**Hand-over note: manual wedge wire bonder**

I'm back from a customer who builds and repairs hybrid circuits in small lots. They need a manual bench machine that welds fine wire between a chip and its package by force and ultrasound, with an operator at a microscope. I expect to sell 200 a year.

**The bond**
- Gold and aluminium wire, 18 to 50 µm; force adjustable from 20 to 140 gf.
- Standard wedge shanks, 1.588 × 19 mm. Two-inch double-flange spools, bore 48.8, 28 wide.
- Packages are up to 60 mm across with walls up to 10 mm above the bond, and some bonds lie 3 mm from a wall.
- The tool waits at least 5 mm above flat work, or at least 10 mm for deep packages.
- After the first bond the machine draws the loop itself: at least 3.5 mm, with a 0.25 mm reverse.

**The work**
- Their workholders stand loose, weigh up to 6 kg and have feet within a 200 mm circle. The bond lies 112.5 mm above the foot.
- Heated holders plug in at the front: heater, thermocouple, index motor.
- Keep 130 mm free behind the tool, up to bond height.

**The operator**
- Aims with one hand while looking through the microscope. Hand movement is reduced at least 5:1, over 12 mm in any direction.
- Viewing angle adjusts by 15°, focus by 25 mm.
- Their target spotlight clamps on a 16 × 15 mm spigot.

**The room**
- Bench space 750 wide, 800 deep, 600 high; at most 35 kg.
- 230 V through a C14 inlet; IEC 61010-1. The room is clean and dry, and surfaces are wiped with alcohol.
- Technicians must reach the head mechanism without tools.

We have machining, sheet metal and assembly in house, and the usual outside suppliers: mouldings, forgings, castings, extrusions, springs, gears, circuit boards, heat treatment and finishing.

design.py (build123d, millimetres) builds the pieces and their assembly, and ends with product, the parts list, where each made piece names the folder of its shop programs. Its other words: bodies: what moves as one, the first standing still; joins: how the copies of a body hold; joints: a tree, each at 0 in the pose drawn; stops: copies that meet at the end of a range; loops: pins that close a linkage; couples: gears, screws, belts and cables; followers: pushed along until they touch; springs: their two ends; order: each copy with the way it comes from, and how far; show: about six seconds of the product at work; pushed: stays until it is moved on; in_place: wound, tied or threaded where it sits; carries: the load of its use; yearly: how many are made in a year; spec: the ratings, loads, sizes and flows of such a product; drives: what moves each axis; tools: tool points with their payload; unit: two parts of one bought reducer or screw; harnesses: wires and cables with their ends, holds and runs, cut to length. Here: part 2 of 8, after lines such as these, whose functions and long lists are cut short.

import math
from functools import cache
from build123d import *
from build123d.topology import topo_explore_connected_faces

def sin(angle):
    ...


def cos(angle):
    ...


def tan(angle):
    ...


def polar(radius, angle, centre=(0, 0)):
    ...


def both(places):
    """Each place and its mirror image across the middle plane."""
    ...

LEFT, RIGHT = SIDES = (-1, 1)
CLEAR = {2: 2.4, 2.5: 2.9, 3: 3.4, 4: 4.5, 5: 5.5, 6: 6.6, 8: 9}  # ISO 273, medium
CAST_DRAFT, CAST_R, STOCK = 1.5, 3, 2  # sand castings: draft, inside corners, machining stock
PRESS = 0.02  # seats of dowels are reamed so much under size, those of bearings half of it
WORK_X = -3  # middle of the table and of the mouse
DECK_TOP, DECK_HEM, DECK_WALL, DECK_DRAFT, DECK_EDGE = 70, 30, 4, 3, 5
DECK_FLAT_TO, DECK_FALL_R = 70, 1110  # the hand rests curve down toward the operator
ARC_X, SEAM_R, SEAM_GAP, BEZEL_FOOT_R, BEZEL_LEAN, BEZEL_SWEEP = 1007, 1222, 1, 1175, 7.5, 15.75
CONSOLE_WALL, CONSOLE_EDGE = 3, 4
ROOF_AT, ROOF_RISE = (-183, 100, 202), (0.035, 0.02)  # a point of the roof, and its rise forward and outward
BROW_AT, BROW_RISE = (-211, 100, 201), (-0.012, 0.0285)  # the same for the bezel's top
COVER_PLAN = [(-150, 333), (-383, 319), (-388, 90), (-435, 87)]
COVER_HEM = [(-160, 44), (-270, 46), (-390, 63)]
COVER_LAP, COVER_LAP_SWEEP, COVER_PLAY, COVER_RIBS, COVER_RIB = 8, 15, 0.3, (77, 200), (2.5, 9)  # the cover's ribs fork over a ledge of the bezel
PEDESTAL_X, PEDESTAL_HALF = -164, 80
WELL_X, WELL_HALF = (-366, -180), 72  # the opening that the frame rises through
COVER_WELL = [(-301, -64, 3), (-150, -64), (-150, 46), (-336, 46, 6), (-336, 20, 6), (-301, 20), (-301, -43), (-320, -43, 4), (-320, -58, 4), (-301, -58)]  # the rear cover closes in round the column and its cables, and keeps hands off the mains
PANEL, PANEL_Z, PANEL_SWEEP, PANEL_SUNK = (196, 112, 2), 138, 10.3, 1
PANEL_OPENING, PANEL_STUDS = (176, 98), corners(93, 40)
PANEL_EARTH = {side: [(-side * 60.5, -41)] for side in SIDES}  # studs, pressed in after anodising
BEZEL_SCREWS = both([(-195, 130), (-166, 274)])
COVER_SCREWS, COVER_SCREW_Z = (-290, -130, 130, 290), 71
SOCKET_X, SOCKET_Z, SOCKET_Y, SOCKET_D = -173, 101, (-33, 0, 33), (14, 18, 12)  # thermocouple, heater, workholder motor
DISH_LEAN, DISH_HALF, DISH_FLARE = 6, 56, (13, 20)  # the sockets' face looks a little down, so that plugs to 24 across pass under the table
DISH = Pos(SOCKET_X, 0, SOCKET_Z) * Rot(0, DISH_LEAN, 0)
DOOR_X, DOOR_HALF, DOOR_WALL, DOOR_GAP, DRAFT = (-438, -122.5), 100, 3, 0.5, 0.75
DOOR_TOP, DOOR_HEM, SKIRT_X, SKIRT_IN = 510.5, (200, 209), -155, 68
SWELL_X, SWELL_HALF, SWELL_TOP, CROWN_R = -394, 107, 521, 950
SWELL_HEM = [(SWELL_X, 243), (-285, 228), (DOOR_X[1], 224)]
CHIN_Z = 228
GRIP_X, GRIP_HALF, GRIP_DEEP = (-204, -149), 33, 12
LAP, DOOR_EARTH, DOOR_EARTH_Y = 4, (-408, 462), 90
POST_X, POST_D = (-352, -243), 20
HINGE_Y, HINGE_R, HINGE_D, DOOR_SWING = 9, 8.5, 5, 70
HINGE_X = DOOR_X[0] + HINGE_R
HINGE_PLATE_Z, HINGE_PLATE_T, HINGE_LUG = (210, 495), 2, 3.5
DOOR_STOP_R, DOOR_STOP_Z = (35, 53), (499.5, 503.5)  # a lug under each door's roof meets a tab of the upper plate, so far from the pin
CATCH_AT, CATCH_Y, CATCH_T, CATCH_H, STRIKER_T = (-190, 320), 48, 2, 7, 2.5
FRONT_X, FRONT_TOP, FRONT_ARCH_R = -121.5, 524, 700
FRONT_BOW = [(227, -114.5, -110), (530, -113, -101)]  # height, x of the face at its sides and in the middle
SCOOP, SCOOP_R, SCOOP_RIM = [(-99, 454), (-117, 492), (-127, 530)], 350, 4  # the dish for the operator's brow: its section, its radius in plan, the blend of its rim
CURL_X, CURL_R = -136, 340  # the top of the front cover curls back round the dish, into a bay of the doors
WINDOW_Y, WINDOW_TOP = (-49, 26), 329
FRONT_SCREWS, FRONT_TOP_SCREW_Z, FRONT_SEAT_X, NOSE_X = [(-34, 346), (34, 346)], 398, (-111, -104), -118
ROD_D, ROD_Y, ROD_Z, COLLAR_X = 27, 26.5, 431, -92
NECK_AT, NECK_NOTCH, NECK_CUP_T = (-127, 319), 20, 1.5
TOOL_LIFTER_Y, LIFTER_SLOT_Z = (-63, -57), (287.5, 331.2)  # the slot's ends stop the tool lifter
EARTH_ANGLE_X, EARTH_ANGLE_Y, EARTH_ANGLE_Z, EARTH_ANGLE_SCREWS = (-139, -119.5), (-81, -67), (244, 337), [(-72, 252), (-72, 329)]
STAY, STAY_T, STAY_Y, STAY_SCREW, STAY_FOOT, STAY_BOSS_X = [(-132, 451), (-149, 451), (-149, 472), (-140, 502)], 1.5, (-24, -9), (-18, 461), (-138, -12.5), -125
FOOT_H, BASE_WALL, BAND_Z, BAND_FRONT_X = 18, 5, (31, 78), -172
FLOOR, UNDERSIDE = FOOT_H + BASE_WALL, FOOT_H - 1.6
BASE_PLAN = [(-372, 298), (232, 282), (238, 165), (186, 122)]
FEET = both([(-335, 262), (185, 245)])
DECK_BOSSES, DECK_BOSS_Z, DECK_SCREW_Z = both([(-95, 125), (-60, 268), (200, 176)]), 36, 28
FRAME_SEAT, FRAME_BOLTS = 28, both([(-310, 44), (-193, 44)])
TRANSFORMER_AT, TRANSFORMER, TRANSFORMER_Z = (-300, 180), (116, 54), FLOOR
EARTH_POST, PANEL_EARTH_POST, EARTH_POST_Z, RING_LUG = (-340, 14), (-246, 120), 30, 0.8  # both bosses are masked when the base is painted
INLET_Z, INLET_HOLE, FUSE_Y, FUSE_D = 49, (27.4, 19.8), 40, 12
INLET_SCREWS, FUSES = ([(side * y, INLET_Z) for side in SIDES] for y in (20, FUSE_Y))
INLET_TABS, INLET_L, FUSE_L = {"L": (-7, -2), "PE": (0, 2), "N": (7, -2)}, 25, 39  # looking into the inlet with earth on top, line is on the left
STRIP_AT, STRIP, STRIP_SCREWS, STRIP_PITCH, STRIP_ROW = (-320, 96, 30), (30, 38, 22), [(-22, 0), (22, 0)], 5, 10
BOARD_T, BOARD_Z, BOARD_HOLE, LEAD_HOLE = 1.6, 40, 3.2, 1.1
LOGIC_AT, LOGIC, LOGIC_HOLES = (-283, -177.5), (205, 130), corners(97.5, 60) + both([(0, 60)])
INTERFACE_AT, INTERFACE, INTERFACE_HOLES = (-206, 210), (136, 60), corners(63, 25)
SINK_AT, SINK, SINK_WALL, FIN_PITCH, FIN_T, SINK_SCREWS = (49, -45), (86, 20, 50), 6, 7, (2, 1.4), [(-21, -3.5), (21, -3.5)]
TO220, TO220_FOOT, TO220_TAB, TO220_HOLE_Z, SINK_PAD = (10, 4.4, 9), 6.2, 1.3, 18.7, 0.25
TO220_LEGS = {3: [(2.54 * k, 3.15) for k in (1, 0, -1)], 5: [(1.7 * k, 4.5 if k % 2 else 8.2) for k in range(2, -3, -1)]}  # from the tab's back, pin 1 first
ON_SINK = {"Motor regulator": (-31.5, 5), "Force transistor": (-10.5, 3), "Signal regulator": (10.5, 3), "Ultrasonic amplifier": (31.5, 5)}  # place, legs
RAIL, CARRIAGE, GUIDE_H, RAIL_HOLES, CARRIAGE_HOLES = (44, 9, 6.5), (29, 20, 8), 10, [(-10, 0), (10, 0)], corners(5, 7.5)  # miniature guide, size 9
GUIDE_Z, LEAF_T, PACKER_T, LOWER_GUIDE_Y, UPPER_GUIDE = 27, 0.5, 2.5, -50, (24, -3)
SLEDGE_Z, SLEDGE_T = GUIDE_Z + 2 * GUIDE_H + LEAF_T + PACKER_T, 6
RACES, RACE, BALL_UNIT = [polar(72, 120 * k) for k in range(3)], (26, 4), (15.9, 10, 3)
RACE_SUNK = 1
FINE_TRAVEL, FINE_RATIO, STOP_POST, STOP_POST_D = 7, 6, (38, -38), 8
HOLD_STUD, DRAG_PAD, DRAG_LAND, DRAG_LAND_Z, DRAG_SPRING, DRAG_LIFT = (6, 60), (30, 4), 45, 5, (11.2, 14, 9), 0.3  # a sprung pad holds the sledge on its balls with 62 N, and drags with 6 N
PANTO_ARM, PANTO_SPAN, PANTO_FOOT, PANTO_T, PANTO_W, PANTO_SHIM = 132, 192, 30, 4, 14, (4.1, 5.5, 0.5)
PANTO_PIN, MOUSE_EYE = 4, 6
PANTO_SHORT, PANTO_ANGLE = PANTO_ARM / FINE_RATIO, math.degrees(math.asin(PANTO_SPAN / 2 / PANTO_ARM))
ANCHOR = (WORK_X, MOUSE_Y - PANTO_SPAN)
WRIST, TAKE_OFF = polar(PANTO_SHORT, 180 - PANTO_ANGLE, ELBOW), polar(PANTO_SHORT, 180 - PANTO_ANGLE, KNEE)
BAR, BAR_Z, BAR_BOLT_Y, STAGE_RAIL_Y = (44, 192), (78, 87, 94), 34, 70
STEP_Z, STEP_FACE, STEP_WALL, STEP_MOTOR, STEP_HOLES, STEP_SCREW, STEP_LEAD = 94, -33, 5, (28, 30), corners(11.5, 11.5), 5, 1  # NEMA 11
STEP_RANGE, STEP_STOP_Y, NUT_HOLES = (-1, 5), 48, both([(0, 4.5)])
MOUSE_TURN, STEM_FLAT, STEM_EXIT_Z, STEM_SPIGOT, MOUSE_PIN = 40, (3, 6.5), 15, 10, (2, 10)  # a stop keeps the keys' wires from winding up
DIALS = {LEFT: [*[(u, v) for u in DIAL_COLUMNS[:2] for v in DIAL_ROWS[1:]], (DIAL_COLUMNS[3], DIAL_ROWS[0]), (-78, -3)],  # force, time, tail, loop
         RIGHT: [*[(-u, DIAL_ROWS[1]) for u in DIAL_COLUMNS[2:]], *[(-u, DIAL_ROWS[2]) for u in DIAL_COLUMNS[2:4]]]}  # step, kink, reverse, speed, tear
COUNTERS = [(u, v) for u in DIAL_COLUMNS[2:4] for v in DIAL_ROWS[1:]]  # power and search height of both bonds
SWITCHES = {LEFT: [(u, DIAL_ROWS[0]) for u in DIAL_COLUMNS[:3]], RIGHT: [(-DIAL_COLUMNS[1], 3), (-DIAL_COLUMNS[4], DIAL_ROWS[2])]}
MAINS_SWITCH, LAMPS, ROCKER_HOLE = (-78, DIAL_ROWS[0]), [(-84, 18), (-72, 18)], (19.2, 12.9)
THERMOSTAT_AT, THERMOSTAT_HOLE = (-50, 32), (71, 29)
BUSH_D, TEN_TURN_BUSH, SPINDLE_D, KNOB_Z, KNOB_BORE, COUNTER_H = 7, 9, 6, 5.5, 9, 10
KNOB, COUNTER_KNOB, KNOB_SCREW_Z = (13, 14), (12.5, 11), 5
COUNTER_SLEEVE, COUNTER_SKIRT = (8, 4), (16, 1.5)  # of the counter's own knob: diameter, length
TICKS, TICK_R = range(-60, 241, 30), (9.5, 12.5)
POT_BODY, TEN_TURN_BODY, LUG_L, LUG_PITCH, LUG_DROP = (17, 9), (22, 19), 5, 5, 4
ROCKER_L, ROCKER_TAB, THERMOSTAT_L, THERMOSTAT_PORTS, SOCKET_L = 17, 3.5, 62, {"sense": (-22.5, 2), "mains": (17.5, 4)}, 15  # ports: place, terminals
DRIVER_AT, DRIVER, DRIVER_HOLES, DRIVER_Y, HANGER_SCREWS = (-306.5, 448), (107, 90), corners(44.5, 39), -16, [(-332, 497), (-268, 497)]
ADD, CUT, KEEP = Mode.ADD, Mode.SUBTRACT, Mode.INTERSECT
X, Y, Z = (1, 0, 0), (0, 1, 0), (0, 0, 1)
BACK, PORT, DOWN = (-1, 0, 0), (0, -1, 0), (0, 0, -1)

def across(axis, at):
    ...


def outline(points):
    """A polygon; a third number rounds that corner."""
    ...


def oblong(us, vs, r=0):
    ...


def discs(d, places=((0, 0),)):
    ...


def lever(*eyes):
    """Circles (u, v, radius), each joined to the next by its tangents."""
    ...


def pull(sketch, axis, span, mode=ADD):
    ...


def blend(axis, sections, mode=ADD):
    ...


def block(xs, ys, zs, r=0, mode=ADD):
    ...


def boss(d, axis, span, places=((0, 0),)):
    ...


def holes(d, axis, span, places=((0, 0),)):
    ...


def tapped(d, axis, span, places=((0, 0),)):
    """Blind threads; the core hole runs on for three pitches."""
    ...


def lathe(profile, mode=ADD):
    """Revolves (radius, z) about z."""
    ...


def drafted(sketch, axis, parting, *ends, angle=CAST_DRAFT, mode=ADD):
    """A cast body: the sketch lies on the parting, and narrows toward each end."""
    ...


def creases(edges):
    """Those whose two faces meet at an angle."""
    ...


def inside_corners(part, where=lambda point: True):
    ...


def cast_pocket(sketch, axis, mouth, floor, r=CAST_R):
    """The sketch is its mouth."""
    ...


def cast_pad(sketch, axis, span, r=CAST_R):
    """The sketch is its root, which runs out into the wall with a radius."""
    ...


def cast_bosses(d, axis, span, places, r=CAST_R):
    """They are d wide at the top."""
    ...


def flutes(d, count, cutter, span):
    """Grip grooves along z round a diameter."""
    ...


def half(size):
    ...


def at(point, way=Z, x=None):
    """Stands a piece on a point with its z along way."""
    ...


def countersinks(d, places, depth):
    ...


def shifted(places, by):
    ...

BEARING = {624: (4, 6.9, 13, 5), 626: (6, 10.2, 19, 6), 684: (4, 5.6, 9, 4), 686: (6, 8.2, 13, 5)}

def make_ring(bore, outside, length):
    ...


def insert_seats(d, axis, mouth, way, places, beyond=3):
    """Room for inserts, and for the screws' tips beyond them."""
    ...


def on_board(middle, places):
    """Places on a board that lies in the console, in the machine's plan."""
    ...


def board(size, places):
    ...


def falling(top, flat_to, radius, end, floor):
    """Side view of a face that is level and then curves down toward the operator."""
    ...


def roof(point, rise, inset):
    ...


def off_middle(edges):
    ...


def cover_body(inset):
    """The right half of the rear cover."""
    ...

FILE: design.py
def cover_back(y):
    """The place on the rear cover's back wall at y, with z pointing out."""
    (x0, y0), (x1, y1) = COVER_PLAN[1:3]
    lean = (x0 - x1) / (y0 - y1)
    return Plane(origin=(x1 + lean * (abs(y) - y1), y, COVER_SCREW_Z), x_dir=Z, z_dir=(-1, math.copysign(lean, y), 0)).location


@cache
def make_rear_cover():
    thick, deep = COVER_RIB
    with BuildPart() as notch:
        boss(2 * (SEAM_R + COVER_LAP + 1), "z", (170, 240), [(ARC_X, 0)])
        split(bisect_by=roof(ROOF_AT, ROOF_RISE, 2 * (CONSOLE_WALL + COVER_PLAY)), keep=Keep.TOP)
    with BuildPart() as ribs:
        for y in COVER_RIBS:
            block((-450, -150), (y - thick / 2, y + thick / 2), (170, 240))
        add(cover_body(1), mode=KEEP)
        split(bisect_by=roof(ROOF_AT, ROOF_RISE, CONSOLE_WALL + deep), keep=Keep.TOP)
        add(notch.part, mode=CUT)
    with BuildPart() as tongue:  # closes the bezel's opening to the right of the column
        block((ARC_X - SEAM_R - 12, WELL_X[1] - 1), (38, WELL_HALF - 1), (170, 240), 7)
        split(bisect_by=roof(ROOF_AT, ROOF_RISE, 0), keep=Keep.BOTTOM)
        split(bisect_by=roof(ROOF_AT, ROOF_RISE, CONSOLE_WALL), keep=Keep.TOP)
    with BuildPart() as part:
        add(cover_body(0))
        add(cover_body(CONSOLE_WALL), mode=CUT)
        add(ribs.part)
        mirror(about=Plane.XZ)
        holes(2 * (SEAM_R + SEAM_GAP / 2), "z", (0, 240), [(ARC_X, 0)])
        with BuildSketch(Plane.XZ):
            with BuildLine():
                ThreePointArc(*COVER_HEM)
                Polyline(COVER_HEM[2], (COVER_HEM[2][0], 0), (COVER_HEM[0][0], 0), COVER_HEM[0])
            make_face()
        extrude(amount=350, both=True, mode=CUT)
        add(tongue.part)
        pull(outline(COVER_WELL), "z", (170, 240), CUT)
        with Locations(*map(cover_back, COVER_SCREWS)):
            Hole(CLEAR[4] / 2, 6)
    return part.part


def panel_place(side):
    """The middle of a control panel's face: x to the operator's right, y up the slope."""
    radius = BEZEL_FOOT_R + (PANEL_Z - DECK_TOP) * tan(BEZEL_LEAN) + PANEL_SUNK
    return Pos(ARC_X, 0, PANEL_Z) * Rot(0, 0, -side * PANEL_SWEEP) * Pos(-radius, 0, 0) * Rot(0, -BEZEL_LEAN, 0) * Plane.YZ.location


def bezel_body(inset):
    """The right half of the bezel. Its top is as thick as the rear cover and the ledge under it."""
    foot, seam, floor, top = BEZEL_FOOT_R + inset, SEAM_R - SEAM_GAP / 2 + inset, DECK_TOP + inset, 230
    lean = lambda z: foot + (z - DECK_TOP) * tan(BEZEL_LEAN)
    with BuildPart() as body:
        section = outline([(ARC_X - lean(floor), floor), (ARC_X - lean(top), top), (ARC_X - seam, top), (ARC_X - seam, floor)])
        revolve(Plane.XZ * section, Axis((ARC_X, 0, 0), DOWN), BEZEL_SWEEP - math.degrees(inset / SEAM_R))
        face, shoulder = PEDESTAL_X - inset, PEDESTAL_HALF - 0.4 * inset
        pull(outline([(face, 0), (face, shoulder, 8 - inset), (face - 30, shoulder + 30), (face - 30, 0)]), "z", (floor, top))
        split(bisect_by=roof(BROW_AT, BROW_RISE, inset and inset + CONSOLE_WALL + COVER_PLAY), keep=Keep.BOTTOM)
        radius = lambda e: math.hypot(e.center().X - ARC_X, e.center().Y)
        rims = {*body.faces().sort_by(Axis.Z)[-1].edges(), *body.faces().sort_by(Axis.Y)[-1].edges()}
        fillet([e for e in off_middle(rims) if radius(e) < seam - 1 and e.center().Z > floor + 1], CONSOLE_EDGE - inset)
        recess = lambda grow: panel_place(RIGHT) * Pos(0, 0, -PANEL[2] - inset) * oblong(half(PANEL[0] + 2 * grow), half(PANEL[1] + 2 * grow), 3 + grow)
        loft([recess(inset + 0.6), Pos(20, -1.8, 1.3) * recess(inset + 3)], ruled=True, mode=CUT)
        flat, (deep, flare) = DISH_HALF + 0.3 * inset, DISH_FLARE
        extrude(DISH * outline([(-inset, -1), (deep - inset, -1), (deep - inset, flat + flare), (-inset, flat)]), amount=100, both=True, mode=CUT)
    return body.part


@cache
def make_bezel():
    seam = ARC_X - SEAM_R
    with BuildPart() as ledge:
        revolve(Plane.XZ * oblong((seam - COVER_LAP, seam + 2), (170, 240)), Axis((ARC_X, 0, 0), DOWN), COVER_LAP_SWEEP)
        split(bisect_by=roof(ROOF_AT, ROOF_RISE, CONSOLE_WALL + COVER_PLAY), keep=Keep.BOTTOM)
        split(bisect_by=roof(BROW_AT, BROW_RISE, 2 * CONSOLE_WALL + COVER_PLAY), keep=Keep.TOP)
    with BuildPart() as part:
        add(bezel_body(0))
        add(bezel_body(CONSOLE_WALL), mode=CUT)
        add(ledge.part)
        extrude(panel_place(RIGHT) * oblong(*map(half, PANEL_OPENING), 4), amount=-10, mode=CUT)
        extrude(panel_place(RIGHT) * discs(CLEAR[3], PANEL_STUDS), amount=-10, mode=CUT)
        mirror(about=Plane.XZ)
        block(WELL_X, half(2 * WELL_HALF), (60, 240), 8, CUT)
        holes(CLEAR[4], "z", (60, DECK_TOP + 5), BEZEL_SCREWS)
        for y, d in zip(SOCKET_Y, SOCKET_D):
            extrude(DISH * (across("x", 0) * discs(d + 0.5, [(y, 0)])), amount=CONSOLE_WALL + 1, both=True, mode=CUT)
    return part.part


def crown(top, radius, inset, middle=0):
    return discs(2 * (radius - inset), [(middle, top - radius)])


def door_crown(top, inset):
    return crown(top, CROWN_R, inset, -CROWN_R * sin(DRAFT))


def door_hem(x):
    return DOOR_HEM[0] + (DOOR_HEM[1] - DOOR_HEM[0]) * (x - DOOR_X[0]) / (SKIRT_X - DOOR_X[0])


def door_draft(back, front):
    """Plan of a door between two walls that lean in toward its side."""
    lean = lambda y: (y - HINGE_Y) * tan(DRAFT)
    return outline([(back + lean(-10), -10), (front - lean(-10), -10), (front - lean(120), 120), (back + lean(120), 120)])


def door_body(inset):
    """The right door: a plain box, and the raised panel that wraps over its side and top."""
    seam, back, front = DOOR_GAP - inset, DOOR_X[0] + inset, DOOR_X[1] + inset
    with BuildPart() as swell:
        hem = [(x + inset * shift, z + 0.6 * inset) for (x, z), shift in zip(SWELL_HEM, (0.8, 0, 1))]
        with BuildSketch(across("y", seam)) as side:
            with BuildLine():
                ThreePointArc(*hem)
                Polyline(hem[2], (front, 540), (hem[0][0], 540), hem[0])
            make_face()
            fillet(side.vertices().sort_by_distance((*hem[0], 0))[0], 16 - inset)
        extrude(amount=(SWELL_HALF - inset - seam) / cos(DRAFT), dir=(sin(DRAFT), cos(DRAFT), 0))
        chamfer([e for e in swell.faces().sort_by(Axis.Y)[-1].edges() if e.center().Z < 530 and e.center().X < front - 1], SWELL_HALF - DOOR_HALF + 0.5)
        pull(door_crown(SWELL_TOP, inset), "x", (-450, front), KEEP)
        fillet([e for e in off_middle(swell.faces().sort_by(Axis.Z)[-1].edges()) if e.center().X < front - 1], 3.5 - inset)
    with BuildPart() as body:
        skirt = SKIRT_X - inset
        pull(door_draft(back, skirt), "z", (190, 540))
        pull(outline([(-450, door_hem(-450) - inset), (-140, door_hem(-140) - inset), (-140, 550), (-450, 550)]), "y", (seam, DOOR_HALF - inset), KEEP)
        pull(door_crown(DOOR_TOP, inset), "x", (-450, -100), KEEP)
        fillet([e for e in off_middle(body.edges()) if e.center().Z > 300 and e.center().X < skirt - 5], 3.5 - inset)
        add(swell.part)
    return body.part


def grip_plan(grow):
    tip, mouth = GRIP_X
    with BuildSketch() as sketch:
        add(outline([(tip - 4, 0, 14), (mouth, -GRIP_HALF, 4), (mouth, GRIP_HALF, 4)]))
        offset(amount=grow)
    return sketch.sketch


def grip_body(grow):
    """The finger scoop in the door's top."""
    floor = lambda x: (x, SWELL_TOP - 0.5 - grow - GRIP_DEEP * (x - GRIP_X[0]) / (GRIP_X[1] - GRIP_X[0]))
    with BuildPart() as body:
        pull(grip_plan(grow + 0.1), "z", (495, 530))
        pull(outline([floor(-215), floor(-125), (-125, 540), (-215, 540)]), "y", (DOOR_GAP if grow else -1, 60), KEEP)
        if grow:
            pull(door_crown(SWELL_TOP, 1), "x", (-220, -120), KEEP)
    return body.part


def curl(grow):
    return discs(2 * (CURL_R + grow), [(CURL_X + CURL_R, 0)])


@cache
def door():
    pin, lug, strike = (HINGE_X, HINGE_Y), HINGE_PLATE_Z[0] + HINGE_PLATE_T, CATCH_Y + CATCH_H + STRIKER_T
    with BuildPart() as corner:
        block((DOOR_X[0] - 1, HINGE_X), (-1, HINGE_Y), (190, 530))
        holes(2 * HINGE_R - 0.1, "z", (190, 530), [pin])
    with BuildPart() as stop:  # the lug and its gussets, the upper pin's boss, and a rib between them
        near, far = (HINGE_X + r for r in DOOR_STOP_R)
        block((near, far), (LAP + 0.5, HINGE_Y), (DOOR_STOP_Z[0], 520))
        for x in (near + 5, far - 2.5):
            pull(outline([(HINGE_Y, DOOR_STOP_Z[1] + 1), (HINGE_Y + 45, 520), (HINGE_Y, 520)]), "x", (x, x + 2.5))
        block((HINGE_X, near), (LAP + 0.5, LAP + 3.5), (DOOR_STOP_Z[0] + 1, 520))
        boss(11, "z", (DOOR_STOP_Z[0] + 1, 520), [pin])
        add(door_body(1), mode=KEEP)
    with BuildPart() as part:
        add(door_body(0))
        add(door_body(DOOR_WALL), mode=CUT)
        block((SKIRT_X + 0.5, -100), (-1, 120), (200, CHIN_Z), mode=CUT)
        block((SKIRT_X - 6, -100), (-1, SKIRT_IN), (190, CHIN_Z + 5), mode=CUT)
        pull(outline([(DOOR_X[0] + 2, 3), (HINGE_X + 6, 3, 5), (HINGE_X + 8, DOOR_HALF - 2), (DOOR_X[0] + 3.5, DOOR_HALF - 2)]), "z", (lug, lug + HINGE_LUG))
        block((SKIRT_X - DOOR_WALL - 1, DOOR_X[1] - 1), (SKIRT_IN, SWELL_HALF - 5), (CHIN_Z - 0.5, CHIN_Z + DOOR_WALL))
        pull(outline([(CATCH_AT[0] - 1.5, CATCH_AT[1]), (CATCH_AT[0] + 1.5, CATCH_AT[1]), (SKIRT_X + 11.5, CHIN_Z + 1), (SKIRT_X + 8.5, CHIN_Z + 1)]), "y", (DOOR_HALF - 10, SWELL_HALF - 4.5))
        pull(outline([(CATCH_AT[0] - 1.5, CATCH_AT[1]), (CATCH_AT[0] + 1.5, CATCH_AT[1]), (SKIRT_X + 7, CHIN_Z + 10.1), (SKIRT_X + 4, CHIN_Z + 10.1)]), "y", (DOOR_HALF, SWELL_HALF - 2))
        add(stop.part)
        add(corner.part, mode=CUT)
        pull(curl(FRONT_X - DOOR_X[1]), "z", (500, 530), CUT)
        holes(4.2, "z", (lug, lug + HINGE_LUG), [pin])
        holes(HINGE_D + 0.2, "z", (500, 530), [pin])
        holes(10, "z", (DOOR_TOP - 0.6, 530), [pin])
        holes(POST_D + 1.5, "z", (500, 530), [(x, 0) for x in POST_X])
        add(grip_body(DOOR_WALL))
        add(grip_body(0), mode=CUT)
        blend("y", [(strike, discs(15, [CATCH_AT])), (SWELL_HALF - 2, discs(24, [CATCH_AT]))])
        pull(outline([(strike + 6, CATCH_AT[1] - 6), (strike + 6, CATCH_AT[1] + 6), (SWELL_HALF - 2, CATCH_AT[1] + 26), (SWELL_HALF - 2, CATCH_AT[1] - 26)]), "x", (CATCH_AT[0] - 1.25, CATCH_AT[0] + 1.25))
        pull(outline([(CATCH_AT[0] - 6, strike + 6), (CATCH_AT[0] + 6, strike + 6), (CATCH_AT[0] + 26, SWELL_HALF - 2), (CATCH_AT[0] - 26, SWELL_HALF - 2)]), "z", (CATCH_AT[1] - 1.25, CATCH_AT[1] + 1.25))
        insert_seats(4, "y", strike, 1, [CATCH_AT])
        drafted(discs(10, [DOOR_EARTH]), "y", DOOR_HALF - 2, DOOR_EARTH_Y, angle=3)  # for the earth wire of the conductive lining
        insert_seats(3, "y", DOOR_EARTH_Y, 1, [DOOR_EARTH], 2)
    return part.part


@cache
def make_right_door():
    with BuildPart() as part:
        add(door())
        pull(lever((*NECK_AT, NECK_NOTCH / 2), (NECK_AT[0] + 20, NECK_AT[1], NECK_NOTCH / 2)), "y", (90, 120), CUT)
    return part.part


@cache
def make_left_door():
    lap = SWELL_TOP - DOOR_WALL - 0.6
    tongue = outline([(-6, lap + 1), (-DOOR_GAP, lap + 1), (-DOOR_GAP, lap), (LAP, lap), (LAP, lap - 2.5), (-4, lap - 2.5)])
    ends = [SWELL_X + 8, *[x + side * (POST_D / 2 + 3) for x in POST_X for side in SIDES], GRIP_X[0] - 2]
    with BuildPart() as part:
        mirror(door(), about=Plane.XZ)
        for span in zip(ends[::2], ends[1::2]):
            pull(tongue, "x", span)  # it laps under the other door
    return part.part


def front_plan(edge, middle, inset):
    side, back = SWELL_HALF - inset, CURL_X - 2 * LAP - inset
    with BuildSketch() as plan:
        with BuildLine():
            ThreePointArc((edge - inset, 0.2 - side), (middle - inset, 0), (edge - inset, side - 0.2))
            Polyline((edge - inset, side - 0.2), (back, side + 0.4), (back, -side - 0.4), (edge - inset, 0.2 - side))
        make_face()
        fillet(plan.vertices().group_by(Axis.X)[-1], 4 - inset)
    return plan.sketch


def front_face(z):
    (z0, _, x0), (z1, _, x1) = FRONT_BOW
    return x0 + (x1 - x0) * (z - z0) / (z1 - z0)


def brow_scoop(grow):
    """A barrel on an upright axis."""
    (_, low), _, (deepest, high) = section = [(x - grow, z) for x, z in SCOOP]
    axis = Axis((SCOOP[2][0] + SCOOP_R, 0, 0), Z)
    with BuildPart() as part:
        with BuildSketch(Plane.XZ):
            with BuildLine():
                ThreePointArc(*section)
                Polyline(section[2], (-60, high), (-60, low), section[0])
            make_face()
        revolve(axis=axis, revolution_arc=60)
    return part.part.rotate(axis, -30)


@cache
def front_body(inset):
    with BuildPart() as body:
        blend("z", [(z + inset, front_plan(edge, middle, inset)) for z, edge, middle in FRONT_BOW])
        extrude(across("x", CURL_X - 20) * crown(FRONT_TOP + 20 * tan(DRAFT), FRONT_ARCH_R, inset), amount=65, dir=(1, 0, -tan(DRAFT)), mode=KEEP)
        split(bisect_by=roof((FRONT_X, 0, CHIN_Z), (tan(DRAFT), 0), -inset), keep=Keep.TOP)
        add(brow_scoop(inset), mode=CUT)
        fillet([edge for edge in body.edges(Select.LAST) if edge.center().Z < FRONT_TOP - 15], SCOOP_RIM - inset)
        fillet([edge for k in (0, -1) for edge in body.faces().sort_by(Axis.Z)[k].edges() if edge.center().X > CURL_X], 3.5 - inset)
    return body.part


def before_seam(lap):
    """What lies in front of the joint with the doors."""
    with BuildPart() as room:
        block((FRONT_X - lap, -80), half(240), (200, 540))
        pull(curl(lap) & oblong((-150, -80), half(240)), "z", (SCOOP[0][1], 540))
    return room.part


@cache
def make_front_cover():
    rods, under = [(side * ROD_Y, ROD_Z) for side in SIDES], DOOR_WALL + 0.8
    doorway = lambda inset, low: oblong(half(2 * (SWELL_HALF - inset)), (low, 540)) & crown(SWELL_TOP - 1.5, CROWN_R, inset)
    root = front_face(ROD_Z) - 2.6
    collar = lathe([(0, root), (22, root), (18, COLLAR_X, 4), (0, COLLAR_X)])
    with BuildPart() as tongue:  # the doors close over it
        pull(doorway(under, CHIN_Z + 16), "x", (-150, -95))
        add(before_seam(LAP), mode=KEEP)
        add(front_body(1), mode=KEEP)
    with BuildPart() as hollow:
        pull(doorway(under + 2.5, 200), "x", (-150, -95))
        block((-150, -95), half(240), (200, CHIN_Z + 16))
        add(front_body(DOOR_WALL), mode=KEEP)
    with BuildPart() as stay_boss:
        blend("x", [(STAY_BOSS_X, discs(9, [STAY_SCREW])), (front_face(STAY_SCREW[1]), discs(10, [STAY_SCREW]))])
        add(front_body(1), mode=KEEP)
    with BuildPart() as part:
        add(front_body(0))
        add(before_seam(0), mode=KEEP)
        fillet([edge for edge in part.edges(Select.LAST) if edge.center().Z > SWELL_TOP], 2)
        add(tongue.part)
        add(hollow.part, mode=CUT)
        add(stay_boss.part)
        for rod in rods:
            add(at((0, *rod), X) * collar)
        holes(ROD_D + 0.6, "x", (-125, -85), rods)
        for place in FRONT_SCREWS:
            blend("x", [(NOSE_X + 2, discs(14, [place])), (front_face(place[1]) - 2.5, discs(14.4, [place]))])
            blend("x", [(FRONT_SEAT_X[0], discs(8.6, [place])), (front_face(place[1]), discs(8.8, [place]))], CUT)
        holes(CLEAR[4], "x", (-125, -95), FRONT_SCREWS)
        blend("x", [(x, discs(d, [(0, FRONT_TOP_SCREW_Z)])) for x, d in ((NOSE_X, 12.5), (FRONT_SEAT_X[1], 13))])
        for place in EARTH_ANGLE_SCREWS:
            blend("x", [(EARTH_ANGLE_X[1], discs(9, [place])), (front_face(place[1]) - 4, discs(9.4, [place]))])
        insert_seats(3, "x", EARTH_ANGLE_X[1], 1, EARTH_ANGLE_SCREWS, 0.3)
        insert_seats(3, "x", STAY_BOSS_X, 1, [STAY_SCREW])
        holes(CLEAR[6], "x", (-125, -95), [(0, FRONT_TOP_SCREW_Z)])
        pull(oblong(WINDOW_Y, (200, WINDOW_TOP), 4), "x", (-125, -95), CUT)
        pull(oblong((TOOL_LIFTER_Y[0] - 1, TOOL_LIFTER_Y[1] + 1), LIFTER_SLOT_Z, 1), "x", (-125, -95), CUT)
        holes(NECK_NOTCH, "y", (96, 120), [NECK_AT])
    return part.part


# Base and what stands in the console
def base_plan(inset):
    (x0, y0), (x1, y1), (x2, y2), (x3, y3) = BASE_PLAN
    side = [(x0 + inset, y0 - inset, 22 - inset), (x1 - inset, y1 - inset, 30 - inset), (x2 - inset, y2 + inset / 2, 30 - inset), (x3 - inset, y3 + inset / 2, 25 + inset)]
    return outline(side + [(x, -y, r) for x, y, r in side[::-1]])


def band_plan(inset, middle=0):
    """The middle of its back lies so much further in."""
    (x0, y0), (x1, y1), (x2, y2) = [(x + CONSOLE_WALL + inset, y - CONSOLE_WALL) for x, y in COVER_PLAN[:3]]
    side = [(BAND_FRONT_X - inset, y0 - 3.5 - inset, 11 - inset), (x1, y1 - 2 - inset, 11 - inset), (x2 + middle, y2, 400)]
    return outline(side + [(x, -y, *r) for x, y, *r in side[::-1]])


BACK_WALL_X, INLET_PAD = COVER_PLAN[2][0] + CONSOLE_WALL + STOCK, (half(112), (35, 62))
FUSE_SEAT_X, BASE_PARTING, BASE_GATE = BACK_WALL_X + 3, FLOOR - 3, (BASE_PLAN[3][0] - 0.7, 60, 8)  # gate: its milled face, width, height
GATE_FACE = half(BASE_GATE[1] + 10), (0, BASE_PARTING + BASE_GATE[2] + 5)
RIB_T, CROSS_RIBS, SIDE_RIB, COLUMN_RIB, RIB_TOPS = 5, (-134.5, 142.5), -200, 67, (46, 36)
BOARD_SCREWS = on_board(LOGIC_AT, LOGIC_HOLES) + on_board(INTERFACE_AT, INTERFACE_HOLES)
BALL_SEATS, BALL_SEAT_Z = shifted(RACES, (WORK_X, 0)), SLEDGE_Z + RACE_SUNK - RACE[1] - sum(BALL_UNIT[1:])
BASE_RAIL, BASE_STOP = shifted(RAIL_HOLES, (WORK_X, LOWER_GUIDE_Y)), shifted([STOP_POST], (WORK_X, 0))
RAIL_PAD = (WORK_X - 24, WORK_X + 24), (LOWER_GUIDE_Y - 7, LOWER_GUIDE_Y + 7)
BASE_BOSSES = {  # diameter, machined height, places
    "feet": (16, 30, FEET), "deck": (17, DECK_BOSS_Z, DECK_BOSSES), "bezel": (11, DECK_TOP - DECK_WALL, BEZEL_SCREWS), "boards": (9, BOARD_Z, BOARD_SCREWS), "column": (24, FRAME_SEAT, FRAME_BOLTS),
    "transformer": (16, 40, [TRANSFORMER_AT]), "earth": (13, EARTH_POST_Z, [EARTH_POST, PANEL_EARTH_POST]), "balls": (24, BALL_SEAT_Z + 8, BALL_SEATS), "stop": (16, 36, BASE_STOP), "anchor": (13, PANTO_FOOT, [ANCHOR]),
    "strip": (9, STRIP_AT[2], shifted(STRIP_SCREWS, STRIP_AT)),
}
BASE_SEATS = [(36, FEET), (18, FRAME_BOLTS), (10, BASE_RAIL)]  # spot faces under it
BASE_THREADS = [("bezel", 4, 11), ("boards", 3, 8), ("transformer", 6, 15), ("earth", 4, 8.5), ("strip", 3, 8)]  # blind: size, depth

@cache
def base_casting():
    """A ribbed tray, parted through its floor; a core lies under the band."""
    soffit, top = BAND_Z
    swell = (COVER_HEM[2][1] - soffit) * tan(CAST_DRAFT)
    with BuildPart() as headroom:
        block((-222, 300), half(700), (50, 90))
        pull(falling(DECK_TOP - DECK_WALL - 1.5, DECK_FLAT_TO, DECK_FALL_R, 290, 0), "y", half(700), CUT)
        drafted(oblong((100, 300), half(256)), "z", 90, 52, angle=5)
        pull(outline([(-224, 90), (-221, 90), (-221, 64.5), (-222, 64.5)]), "y", half(700))
    with BuildSketch() as ribs:
        with Locations(*[(x, 0) for x in CROSS_RIBS]):
            Rectangle(RIB_T, 620)
        add(Pos(0, SIDE_RIB) * oblong(CROSS_RIBS, half(RIB_T)))
        fillet(ribs.vertices().filter_by_position(Axis.Y, SIDE_RIB - RIB_T, SIDE_RIB + RIB_T), 5)
    with BuildPart() as hollow:
        drafted(base_plan(BASE_WALL - 1), "z", top, FLOOR)
        drafted(ribs.sketch, "z", FLOOR, RIB_TOPS[0], mode=CUT)
        for side in SIDES:
            drafted(Pos(0, side * COLUMN_RIB) * oblong((BACK_WALL_X, CROSS_RIBS[0]), half(RIB_T)), "z", FLOOR, RIB_TOPS[1], mode=CUT)
        fillet([edge for face in hollow.faces().filter_by(Axis.Z).filter_by_position(Axis.Z, FLOOR + 1, top - 1) for edge in face.edges() if edge.length > RIB_T], 1.5)
        fillet(creases(hollow.edges().filter_by_position(Axis.Z, FLOOR + 1, top - 1)), CAST_R + 1)
        fillet(hollow.edges().group_by(Axis.Z)[0], CAST_R)
    with BuildPart() as part:
        drafted(base_plan(-1.3), "z", BASE_PARTING, UNDERSIDE, top)
        fillet(part.faces().sort_by(Axis.Z)[0].edges(), CAST_R)
        drafted(band_plan(0.05 - swell), "z", soffit, top)
        fillet(inside_corners(part.part), CAST_R)
        cast_pocket(band_plan(BASE_WALL - 0.5, STOCK + 0.5), "z", top, soffit + BASE_WALL + 1)
        add([hollow.part, headroom.part], mode=CUT)
        fillet(inside_corners(part.part, lambda point: point.Z > RIB_TOPS[0] + 5), CAST_R)
        cast_pad(oblong(*RAIL_PAD, 4), "z", (FLOOR, GUIDE_Z + STOCK))
        for d, high, places in BASE_BOSSES.values():
            cast_bosses(d, "z", (FLOOR, high + STOCK), places)
    return part.part


@cache
def make_base():
    through, back = (0, 50), (BACK_WALL_X - 4, BACK_WALL_X + 8)
    with BuildPart() as part:
        add(base_casting())
        for d, high, places in BASE_BOSSES.values():
            holes(d + 2, "z", (high, 90), places)
        block(*RAIL_PAD, (GUIDE_Z, 90), 4, CUT)
        block((BASE_GATE[0], 250), *GATE_FACE, mode=CUT)
        for d, places in BASE_SEATS:
            holes(d, "z", (0, FOOT_H), places)
        for d, places in ((5, FEET), (CLEAR[4], DECK_BOSSES + BASE_RAIL), (CLEAR[8], FRAME_BOLTS), (STOP_POST_D - PRESS, BASE_STOP), (4, [ANCHOR]), (HOLD_STUD[0], [(WORK_X, 0)])):
            holes(d, "z", through, places)
        holes(9, "z", (0, DECK_SCREW_Z), DECK_BOSSES)
        for name, d, deep in BASE_THREADS:
            _, high, places = BASE_BOSSES[name]
            tapped(d, "z", (high, high - deep), places)
        holes(math.ceil(BALL_UNIT[0]), "z", (BALL_SEAT_Z, 50), BALL_SEATS)
        pull(oblong(*INLET_PAD, 5), "x", (back[0], BACK_WALL_X), CUT)
        pull(Pos(0, INLET_Z) * oblong(*map(half, INLET_HOLE), 2), "x", back, CUT)
        holes(3, "x", back, INLET_SCREWS)
        holes(FUSE_D + 0.5, "x", back, FUSES)
        for y, z in FUSES:
            block((FUSE_SEAT_X, FUSE_SEAT_X + 12), (y - 15, y + 15), (z - 10, 90), 5, CUT)
        for y in COVER_SCREWS:
            extrude(cover_back(y) * discs(4), amount=-11, mode=CUT)
    return part.part


@cache
def make_foot():
    with BuildPart() as part:
        lathe([(6, 0), (14, 0, 2), (17, FOOT_H), (2.75, FOOT_H), (2.75, FOOT_H - 6), (6, FOOT_H - 6)])
    return part.part


def make_transformer():
    d, high = TRANSFORMER
    with BuildPart() as part:
        lathe([(20, 0, 6), (d / 2, 0, 10), (d / 2, high - 2, 10), (40, high - 2), (40, high), (3.3, high), (3.3, high - 2), (20, high - 2)])
    return part.part


def sink_legs(name):
    """The holes in the logic board for a part on the heat sink."""
    place, count = ON_SINK[name]
    return shifted(TO220_LEGS[count], (SINK_AT[0] + place, SINK_AT[1] + SINK_PAD))


def make_logic_board():
    with BuildPart() as part:
        add(board(LOGIC, LOGIC_HOLES + shifted(SINK_SCREWS, SINK_AT)))
        holes(LEAD_HOLE, "z", (0, BOARD_T), [leg for name in ON_SINK for leg in sink_legs(name)])
    return part.part


def make_interface_board():
    return board(INTERFACE, INTERFACE_HOLES)


def make_driver_board():
    return board(DRIVER, DRIVER_HOLES)


def sink_section():
    """Its face lies on y = 0, with the tapered fins behind it."""
    (wide, deep, _), (root, tip) = SINK, FIN_T
    fins = [(root - wide) / 2 + k * FIN_PITCH for k in range(round((wide - root) / FIN_PITCH) + 1)]
    flanks = [(x + side * t / 2, y) for x in fins for side, t, y in ((-1, root, -SINK_WALL), (-1, tip, -deep), (1, tip, -deep), (1, root, -SINK_WALL))]
    with BuildSketch() as sketch:
        add(outline([(wide / 2, 0), (-wide / 2, 0), *flanks[1:-1]]))
        fillet(sketch.vertices().filter_by_position(Axis.Y, -SINK_WALL - 0.1, -SINK_WALL + 0.1), 1)
        fillet([v for v in sketch.vertices() if not 0.1 - deep < v.Y < -0.1], 0.5)
    return sketch.sketch


def make_heat_sink():
    with BuildPart() as part:
        pull(sink_section(), "z", (0, SINK[2]))
        holes(3, "y", (-SINK_WALL, 0), [(x, TO220_HOLE_Z) for x, _ in ON_SINK.values()])
        tapped(3, "z", (0, 8), SINK_SCREWS)
    return part.part


@cache
def make_power_device(legs):  # TO-220
    (wide, thick, high), foot = TO220, TO220_FOOT
    with BuildPart() as part:
        block(half(wide), (0, TO220_TAB), (foot, TO220_HOLE_Z + 2.8))
        block(half(wide), (0, thick), (foot, foot + high))
        holes(3.7, "y", (0, TO220_TAB), [(0, TO220_HOLE_Z)])
        for x, y in TO220_LEGS[legs]:
            pull(outline([(2.6, foot), (2.6, 2.8), (y - 0.2, 2.8), (y - 0.2, 0), (y + 0.2, 0), (y + 0.2, 3.2), (3, 3.2), (3, foot)]), "x", (x - 0.65, x + 0.65))
            block((x - 0.45, x + 0.45), (y - 0.2, y + 0.2), (-BOARD_T - 1.4, 0))
    return part.part


@cache
def make_sink_pad():
    with BuildPart() as part:
        block(half(13), (-SINK_PAD, 0), (5, 23))
        holes(3.1, "y", (-SINK_PAD, 0), [(0, TO220_HOLE_Z)])
    return part.part


@cache
def make_tab_bush():
    with BuildPart() as part:
        lathe([(1.53, -1.2), (1.8, -1.2), (1.8, 0), (3.1, 0), (3.1, 1), (1.53, 1)])
    return part.part


def make_mains_inlet():  # IEC 60320 C14
    with BuildPart() as part:
        pull(lever((-20, 0, 5), (0, 0, 11), (20, 0, 5)), "z", (0, 3))
        block(half(30), half(22.5), (0, 3), 3)
        block(half(27), half(19.5), (-17, 0), 2.5)
        pull(outline([(-12.2, -8), (12.2, -8), (12.2, 3), (7.5, 8), (-7.5, 8), (-12.2, 3)]), "z", (-14, 3), CUT)
        for x, y in INLET_TABS.values():
            block((x - 1, x + 1), (y - 2, y + 2), (-17, 0))
            block((x - 0.4, x + 0.4), (y - 2.4, y + 2.4), (-INLET_L, -17))
        holes(CLEAR[3], "z", (0, 3), [(-20, 0), (20, 0)])
    return part.part


@cache
def make_fuse_holder():
    with BuildPart() as part:
        lathe([(0, -32), (5, -32), (5, -10), (FUSE_D / 2, -10), (FUSE_D / 2, 0), (8, 0), (8, 2), (6, 2), (6, 7, 1), (0, 7)])
        block(half(8), half(1.2), (5.5, 7), mode=CUT)
        for x in (-3.5, 3.5):
            block((x - 0.4, x + 0.4), half(4.8), (-FUSE_L, -32))
    return part.part


def in_row(count, pitch, middle=0):
    return [middle + pitch * (k - (count - 1) / 2) for k in range(count)]


def make_terminal_strip():
    """Three poles, each with two spring clamps on either side."""
    long, wide, high = STRIP
    with BuildPart() as part:
        block(half(long), half(wide), (0, high))
        chamfer(part.faces().sort_by(Axis.Z)[-1].edges().filter_by(Axis.X), 4)
        block(half(long + 24), half(12), (0, 4), 2)
        holes(CLEAR[3], "z", (0, 4), STRIP_SCREWS)
        holes(3.4, "z", (high - 8, high), both([(x, STRIP_ROW) for x in in_row(6, STRIP_PITCH)]))
    return part.part


# Control panels: the face is z = 0
def panel(side):
    through = (-PANEL[2], 0)
    with BuildPart() as part:
        block(half(PANEL[0]), half(PANEL[1]), through, 3)
        holes(3, "z", through, PANEL_STUDS)
        holes(4, "z", through, PANEL_EARTH[side])
        holes(BUSH_D + 0.3, "z", through, DIALS[side])
        with BuildSketch():
            with Locations(*DIALS[side]), Locations(*[Rot(0, 0, angle) * Pos(sum(TICK_R) / 2, 0) for angle in TICKS]):
                Rectangle(TICK_R[1] - TICK_R[0], 0.3)
        extrude(amount=-0.3, mode=CUT)
        for place in SWITCHES[side]:
            pull(Pos(place) * oblong(*map(half, ROCKER_HOLE)), "z", through, CUT)
    return part.part


def make_left_panel():
    with BuildPart() as part:
        add(panel(LEFT))
        holes(TEN_TURN_BUSH + 0.3, "z", (-3, 0), COUNTERS)
        holes(5.1, "z", (-3, 0), LAMPS)
        pull(Pos(MAINS_SWITCH) * oblong(*map(half, ROCKER_HOLE[::-1])), "z", (-3, 0), CUT)
    return part.part


def make_right_panel():
    with BuildPart() as part:
        add(panel(RIGHT))
        pull(Pos(THERMOSTAT_AT) * oblong(*map(half, THERMOSTAT_HOLE)), "z", (-3, 0), CUT)
    return part.part


def barbs(width, length):
    """Catches behind the panel on both ends of a snap-in body."""
    for side in SIDES:
        pull(outline([(side * (width / 2 - 0.5), -PANEL[2]), (side * (width / 2 + 0.6), -PANEL[2]), (side * (width / 2 - 0.5), -9)]), "y", half(length))


@cache
def make_rocker(poles, paddle=0):
    with BuildPart() as part:
        block(half(19), half(12.7), (-11, 0))
        block(half(21), half(15), (0, 2), 1)
        pull(outline([(-8.3, 2), (8.3, 2), (8.3, 5.1), (0, 3.1), (-8.3, 3.1)]), "y", half(10))
        if paddle:
            pull(outline([(-5, 2), (5, 2), (4, paddle, 1), (0, paddle, 1)]), "x", half(10))
        with BuildSketch(across("z", -11)), GridLocations(2 * ROCKER_TAB, 2 * ROCKER_TAB, 2, poles):
            Rectangle(0.8, 4.8)
        extrude(amount=11 - ROCKER_L)
        barbs(19, 6)
    return part.part


def make_thermostat():
    wide, high = THERMOSTAT_HOLE
    with BuildPart() as part:
        block(half(wide - 0.3), half(high - 0.3), (-THERMOSTAT_L, 0))
        holes(3.4, "z", (-THERMOSTAT_L, 7 - THERMOSTAT_L), [(x, 0) for middle, count in THERMOSTAT_PORTS.values() for x in in_row(count, STRIP_PITCH, middle)])
        block(half(wide + 5), half(high + 5), (0, 5), 2)
        block((-22, 22), (-9, 9), (4.5, 5), 1, CUT)
        for x, y in ((-30, 6), (-30, -6), (30, -6)):
            block((x - 4, x + 4), (y - 4, y + 4), (5, 5.6), 1)
        barbs(wide - 0.3, 14)
    return part.part


@cache
def make_led():
    with BuildPart() as part:
        lathe([(0, 0), (2.9, 0), (2.9, 1), (2.5, 1), (2.5, 8.6, 2.4), (0, 8.6)])
        for x in (-1.25, 1.25):
            block((x - 0.25, x + 0.25), half(0.5), (-4, 0))
    return part.part


@cache
def make_pot(d, length, bush=BUSH_D):
    back = -PANEL[2]
    with BuildPart() as part:
        lathe([(0, back - length), (d / 2, back - length), (d / 2, back), (bush / 2, back), (bush / 2, 5), (SPINDLE_D / 2 + 0.03, 5), (SPINDLE_D / 2 + 0.03, -8), (0, -8)])
        for x in in_row(3, LUG_PITCH):
            block((x - 0.6, x + 0.6), (-LUG_DROP - 0.2, -LUG_DROP + 0.2), (back - length - LUG_L, back - length))
    return part.part


@cache
def make_knob(d, high):
    with BuildPart() as part:
        lathe([(SPINDLE_D / 2, 0), (d / 2, 0), (d / 2 - 0.5, high), (0, high), (0, KNOB_BORE), (SPINDLE_D / 2, KNOB_BORE)])
        flutes(d, 8, 2.4, (2, high))
        holes(3, "y", (0, d), [(0, KNOB_SCREW_Z)])
    return part.part


@cache
def make_knob_cap():
    with BuildPart() as part:
        lathe([(0, 0), (5.6, 0), (5.2, 2.5, 1), (0, 2.5)])
    return part.part


@cache
def make_counter():
    """The dial's housing screws onto the potentiometer's bush. Its window shows the whole turns."""
    sleeve = COUNTER_SLEEVE[0] / 2 + 0.05
    with BuildPart() as part:
        lathe([(TEN_TURN_BUSH / 2, 0), (11.5, 0), (11.5, COUNTER_H - 3), (9.5, COUNTER_H), (sleeve, COUNTER_H), (sleeve, 6), (TEN_TURN_BUSH / 2, 6)])
        block(half(6), (9, 13), (3, 8), 1)
        with PolarLocations(9.8, 20), Locations((0, 0, COUNTER_H)):
            Box(3, 0.4, 3, mode=CUT)
        block(half(3.5), (11, 12.5), (7.5, 8), mode=CUT)
    return part.part


@cache
def make_counter_knob():
    """The dial's own knob grips the spindle; its sleeve drives the counter, and its skirt shows the parts of a turn."""
    (sleeve, long), (skirt, high) = COUNTER_SLEEVE, COUNTER_SKIRT
    with BuildPart() as part:
        add(make_knob(*COUNTER_KNOB))
        lathe([(SPINDLE_D / 2, -long), (sleeve / 2, -long), (sleeve / 2, 0), (skirt / 2, 0), (skirt / 2, high), (SPINDLE_D / 2, high)])
        with PolarLocations(skirt / 2, 20), Locations((0, 0, high)):
            Box(2.4, 0.3, 0.6, mode=CUT)
    return part.part


def socket_pins(d, poles):
    return [polar(d / 4, 360 * k / poles) for k in range(poles)]


@cache
def make_socket(d, poles):
    with BuildPart() as part:
        boss(d, "z", (4 - SOCKET_L, 0))
        boss(1.5, "z", (-SOCKET_L, 0), socket_pins(d, poles))
        pull(discs(d + 5) if poles > 2 else oblong(half(d + 4), half(d + 4), 1), "z", (0, 4))
        holes(2, "z", (-6, 4), socket_pins(d, poles))
    return part.part


# Manipulator
@cache
def make_guide_rail():
    with BuildPart() as part:
        block(half(RAIL[0]), half(RAIL[1]), (0, RAIL[2]))
        holes(1.8, "x", half(RAIL[0]), [(side * RAIL[1] / 2, 4.5) for side in SIDES])
        holes(4, "z", (0, RAIL[2]), RAIL_HOLES)
    return part.part


@cache
def make_guide_carriage():
    with BuildPart() as part:
        block(half(CARRIAGE[0]), half(CARRIAGE[1]), (GUIDE_H - CARRIAGE[2], GUIDE_H))
        block(half(CARRIAGE[0]), half(RAIL[1] + 0.1), (0, RAIL[2] + 0.05), mode=CUT)
        boss(1.7, "x", half(CARRIAGE[0]), [(side * RAIL[1] / 2, 4.5) for side in SIDES])
        holes(3, "z", (GUIDE_H - 4, GUIDE_H), CARRIAGE_HOLES)
    return part.part


CROSS_HOLES, PACKER = (shifted(CARRIAGE_HOLES, (0, LOWER_GUIDE_Y)), shifted([p[::-1] for p in CARRIAGE_HOLES], UPPER_GUIDE)), (24, 19)


def make_cross_leaf():
    """Ties the two carriages together in plan, and gives in height, so that the three balls alone set the sledge's level."""
    (back, front), (near, far) = half(PACKER[0]), half(PACKER[1])
    lower, upper = shifted([(-13, 13), (-13, -13), (13, -13), (13, 5)], (0, LOWER_GUIDE_Y)), shifted([(front, near - 4), (front, far), (back, far), (back, near + 3)], UPPER_GUIDE)
    with BuildPart() as part:
        pull(outline([(*corner, 3) for corner in lower + upper]), "z", (0, LEAF_T))
        holes(CLEAR[3], "z", (0, LEAF_T), CROSS_HOLES[0] + CROSS_HOLES[1])
    return part.part


def make_guide_packer():
    with BuildPart() as part:
        pull(Pos(UPPER_GUIDE) * oblong(*map(half, PACKER), 3), "z", (0, PACKER_T))
        holes(CLEAR[3], "z", (0, PACKER_T), CROSS_HOLES[1])
    return part.part


def make_drag_pad():
    """Its boss centres the spring, and meets the washer before the sledge can tip."""
    (d, thick), bore, neck = DRAG_PAD, HOLD_STUD[0] / 2 + 0.05, DRAG_SPRING[0] / 2 - 0.2
    top = thick + DRAG_SPRING[2] - DRAG_LIFT
    with BuildPart() as part:
        lathe([(bore, 0), (d / 2 - 0.5, 0), (d / 2, 0.5), (d / 2, thick), (neck, thick), (neck, top), (bore, top)])
    return part.part


def make_drag_spring():
    return make_ring(*DRAG_SPRING)


@cache
def make_ball_unit():
    d, high, proud = BALL_UNIT
    with BuildPart() as part:
        boss(d, "z", (0, high))
        with Locations((0, 0, high + proud - 4.5)):
            Sphere(4.5)
    return part.part


def make_raceway(stock=0):
    with BuildPart() as part:
        boss(RACE[0] - 0.1, "z", (-stock, RACE[1] + stock))
        chamfer(part.edges().filter_by(GeomType.CIRCLE), 0.3 + stock)
    return part.part


SLEDGE_RAIL, SLEDGE_TIP = shifted([p[::-1] for p in RAIL_HOLES], UPPER_GUIDE), RACES[0][0] + 14.4
BAR_POSTS, MOTOR_WALL_Z = both([(0, BAR_BOLT_Y)]), [STEP_Z - SLEDGE_Z + z for z in (-STEP_MOTOR[0] / 2 - 1, STEP_MOTOR[0] / 2 + 0.3)]


@cache
def manipulator_casting():
    """A spider over the three ball races, with two posts for the stage bar and a wall for the step motor."""
    with BuildSketch() as spider:
        for x, y, r in [(*race, 16) for race in RACES] + [(*STOP_POST, 19), (0, TAKE_OFF[1], 10)]:
            add(lever((0, 0, 38), (x, y, r)))
        fillet([v for v in spider.vertices() if 39 < math.hypot(v.X, v.Y) < 46], 8)
    with BuildPart() as part:
        drafted(spider.sketch, "z", -STOCK, SLEDGE_T + 0.5)
        cast_bosses(15, "z", (SLEDGE_T + 0.5, BAR_Z[0] - SLEDGE_Z + STOCK), BAR_POSTS)
        drafted(oblong((STEP_FACE - 2.8, STEP_FACE + STEP_WALL + 2.8), half(35), CAST_R), "z", SLEDGE_T, MOTOR_WALL_Z[1] + STOCK)
        fillet([e for e in part.edges().filter_by_position(Axis.Z, SLEDGE_T, SLEDGE_T + 1) if abs(e.center().X - STEP_FACE - STEP_WALL / 2) < 6 and abs(e.center().Y) < 18], 2)
    return part.part


def make_manipulator():
    window, wall, axis, top, through = half(STOP_POST_D + 2 * FINE_TRAVEL), (STEP_FACE, STEP_FACE + STEP_WALL), STEP_Z - SLEDGE_Z, BAR_Z[0] - SLEDGE_Z, (0, SLEDGE_T + 1)
    with BuildPart() as part:
        add(manipulator_casting())
        block((-100, SLEDGE_TIP), half(200), (0, MOTOR_WALL_Z[1]), mode=KEEP)
        for xs in ((-50, wall[0]), (wall[1], -15)):
            block(xs, half(40), (MOTOR_WALL_Z[0], 70), mode=CUT)
        holes(20, "z", (top, 70), BAR_POSTS)
        tapped(5, "z", (top, top - 12), BAR_POSTS)
        holes(RACE[0], "z", (0, RACE_SUNK), RACES)
        pull(Pos(STOP_POST) * oblong(window, window, STOP_POST_D / 2), "z", through, CUT)
        holes(PANTO_PIN - PRESS, "z", through, [(0, TAKE_OFF[1])])
        block(half(DRAG_LAND), half(DRAG_LAND), (DRAG_LAND_Z, top), DRAG_PAD[0] / 2, CUT)
        block(*[half(HOLD_STUD[0] + 2 * FINE_TRAVEL + 1)] * 2, through, HOLD_STUD[0] / 2 + 0.5, CUT)
        holes(10, "z", (DRAG_LAND_Z, top), SLEDGE_RAIL)
        countersinks(4, up(SLEDGE_RAIL, DRAG_LAND_Z), DRAG_LAND_Z)
        holes(22.1, "x", wall, [(0, axis)])
        block(wall, half(STEP_SCREW + 1), (axis, 70), mode=CUT)  # the motor drops in with its screw and nut
        holes(CLEAR[2.5], "x", wall, shifted(STEP_HOLES, (0, axis)))
    return part.part


PANTO_SEAT = BEARING[684][2] - PRESS / 2


def pantograph_link(length, seats, threads=()):
    """Every pivot is a 684 ball bearing, pressed into its seat."""
    with BuildPart() as part:
        pull(lever((0, 0, PANTO_W / 2), (length, 0, PANTO_W / 2)), "z", (0, PANTO_T))
        holes(PANTO_SEAT, "z", (0, PANTO_T), [(x, 0) for x in seats])
        for x in threads:
            holes(PANTO_PIN, "z", (0, PANTO_T), [(x, 0)])
    return part.part


def make_link_shim():
    """A screw clamps each inner ring between two of them."""
    return make_ring(*PANTO_SHIM)


def make_anchor_arm():
    return pantograph_link(PANTO_ARM, [0], [PANTO_SHORT, PANTO_ARM])


MOUSE_STOP = PANTO_ARM - (STEM_FLAT[0] + MOUSE_PIN[0] / 2 + 2 * PRESS) / cos(MOUSE_TURN)


def make_mouse_arm():
    with BuildPart() as part:
        add(pantograph_link(PANTO_ARM, [0, PANTO_SHORT]))
        holes(MOUSE_EYE, "z", (0, PANTO_T), [(PANTO_ARM, 0)])
        holes(MOUSE_PIN[0], "z", (0, PANTO_T), [(MOUSE_STOP, 0)])
    return part.part


def make_short_link():
    return pantograph_link(PANTO_SHORT, [0, PANTO_SHORT])


def make_long_link():
    return pantograph_link(PANTO_ARM - PANTO_SHORT, [0], [PANTO_ARM - PANTO_SHORT])


# Stepback slide and table
STAGE_RAIL_HOLES = [p for side in SIDES for p in shifted(RAIL_HOLES, (0, side * STAGE_RAIL_Y))]
SADDLE_HOLES = [p for side in SIDES for p in shifted(CARRIAGE_HOLES, (0, side * STAGE_RAIL_Y))] + NUT_HOLES
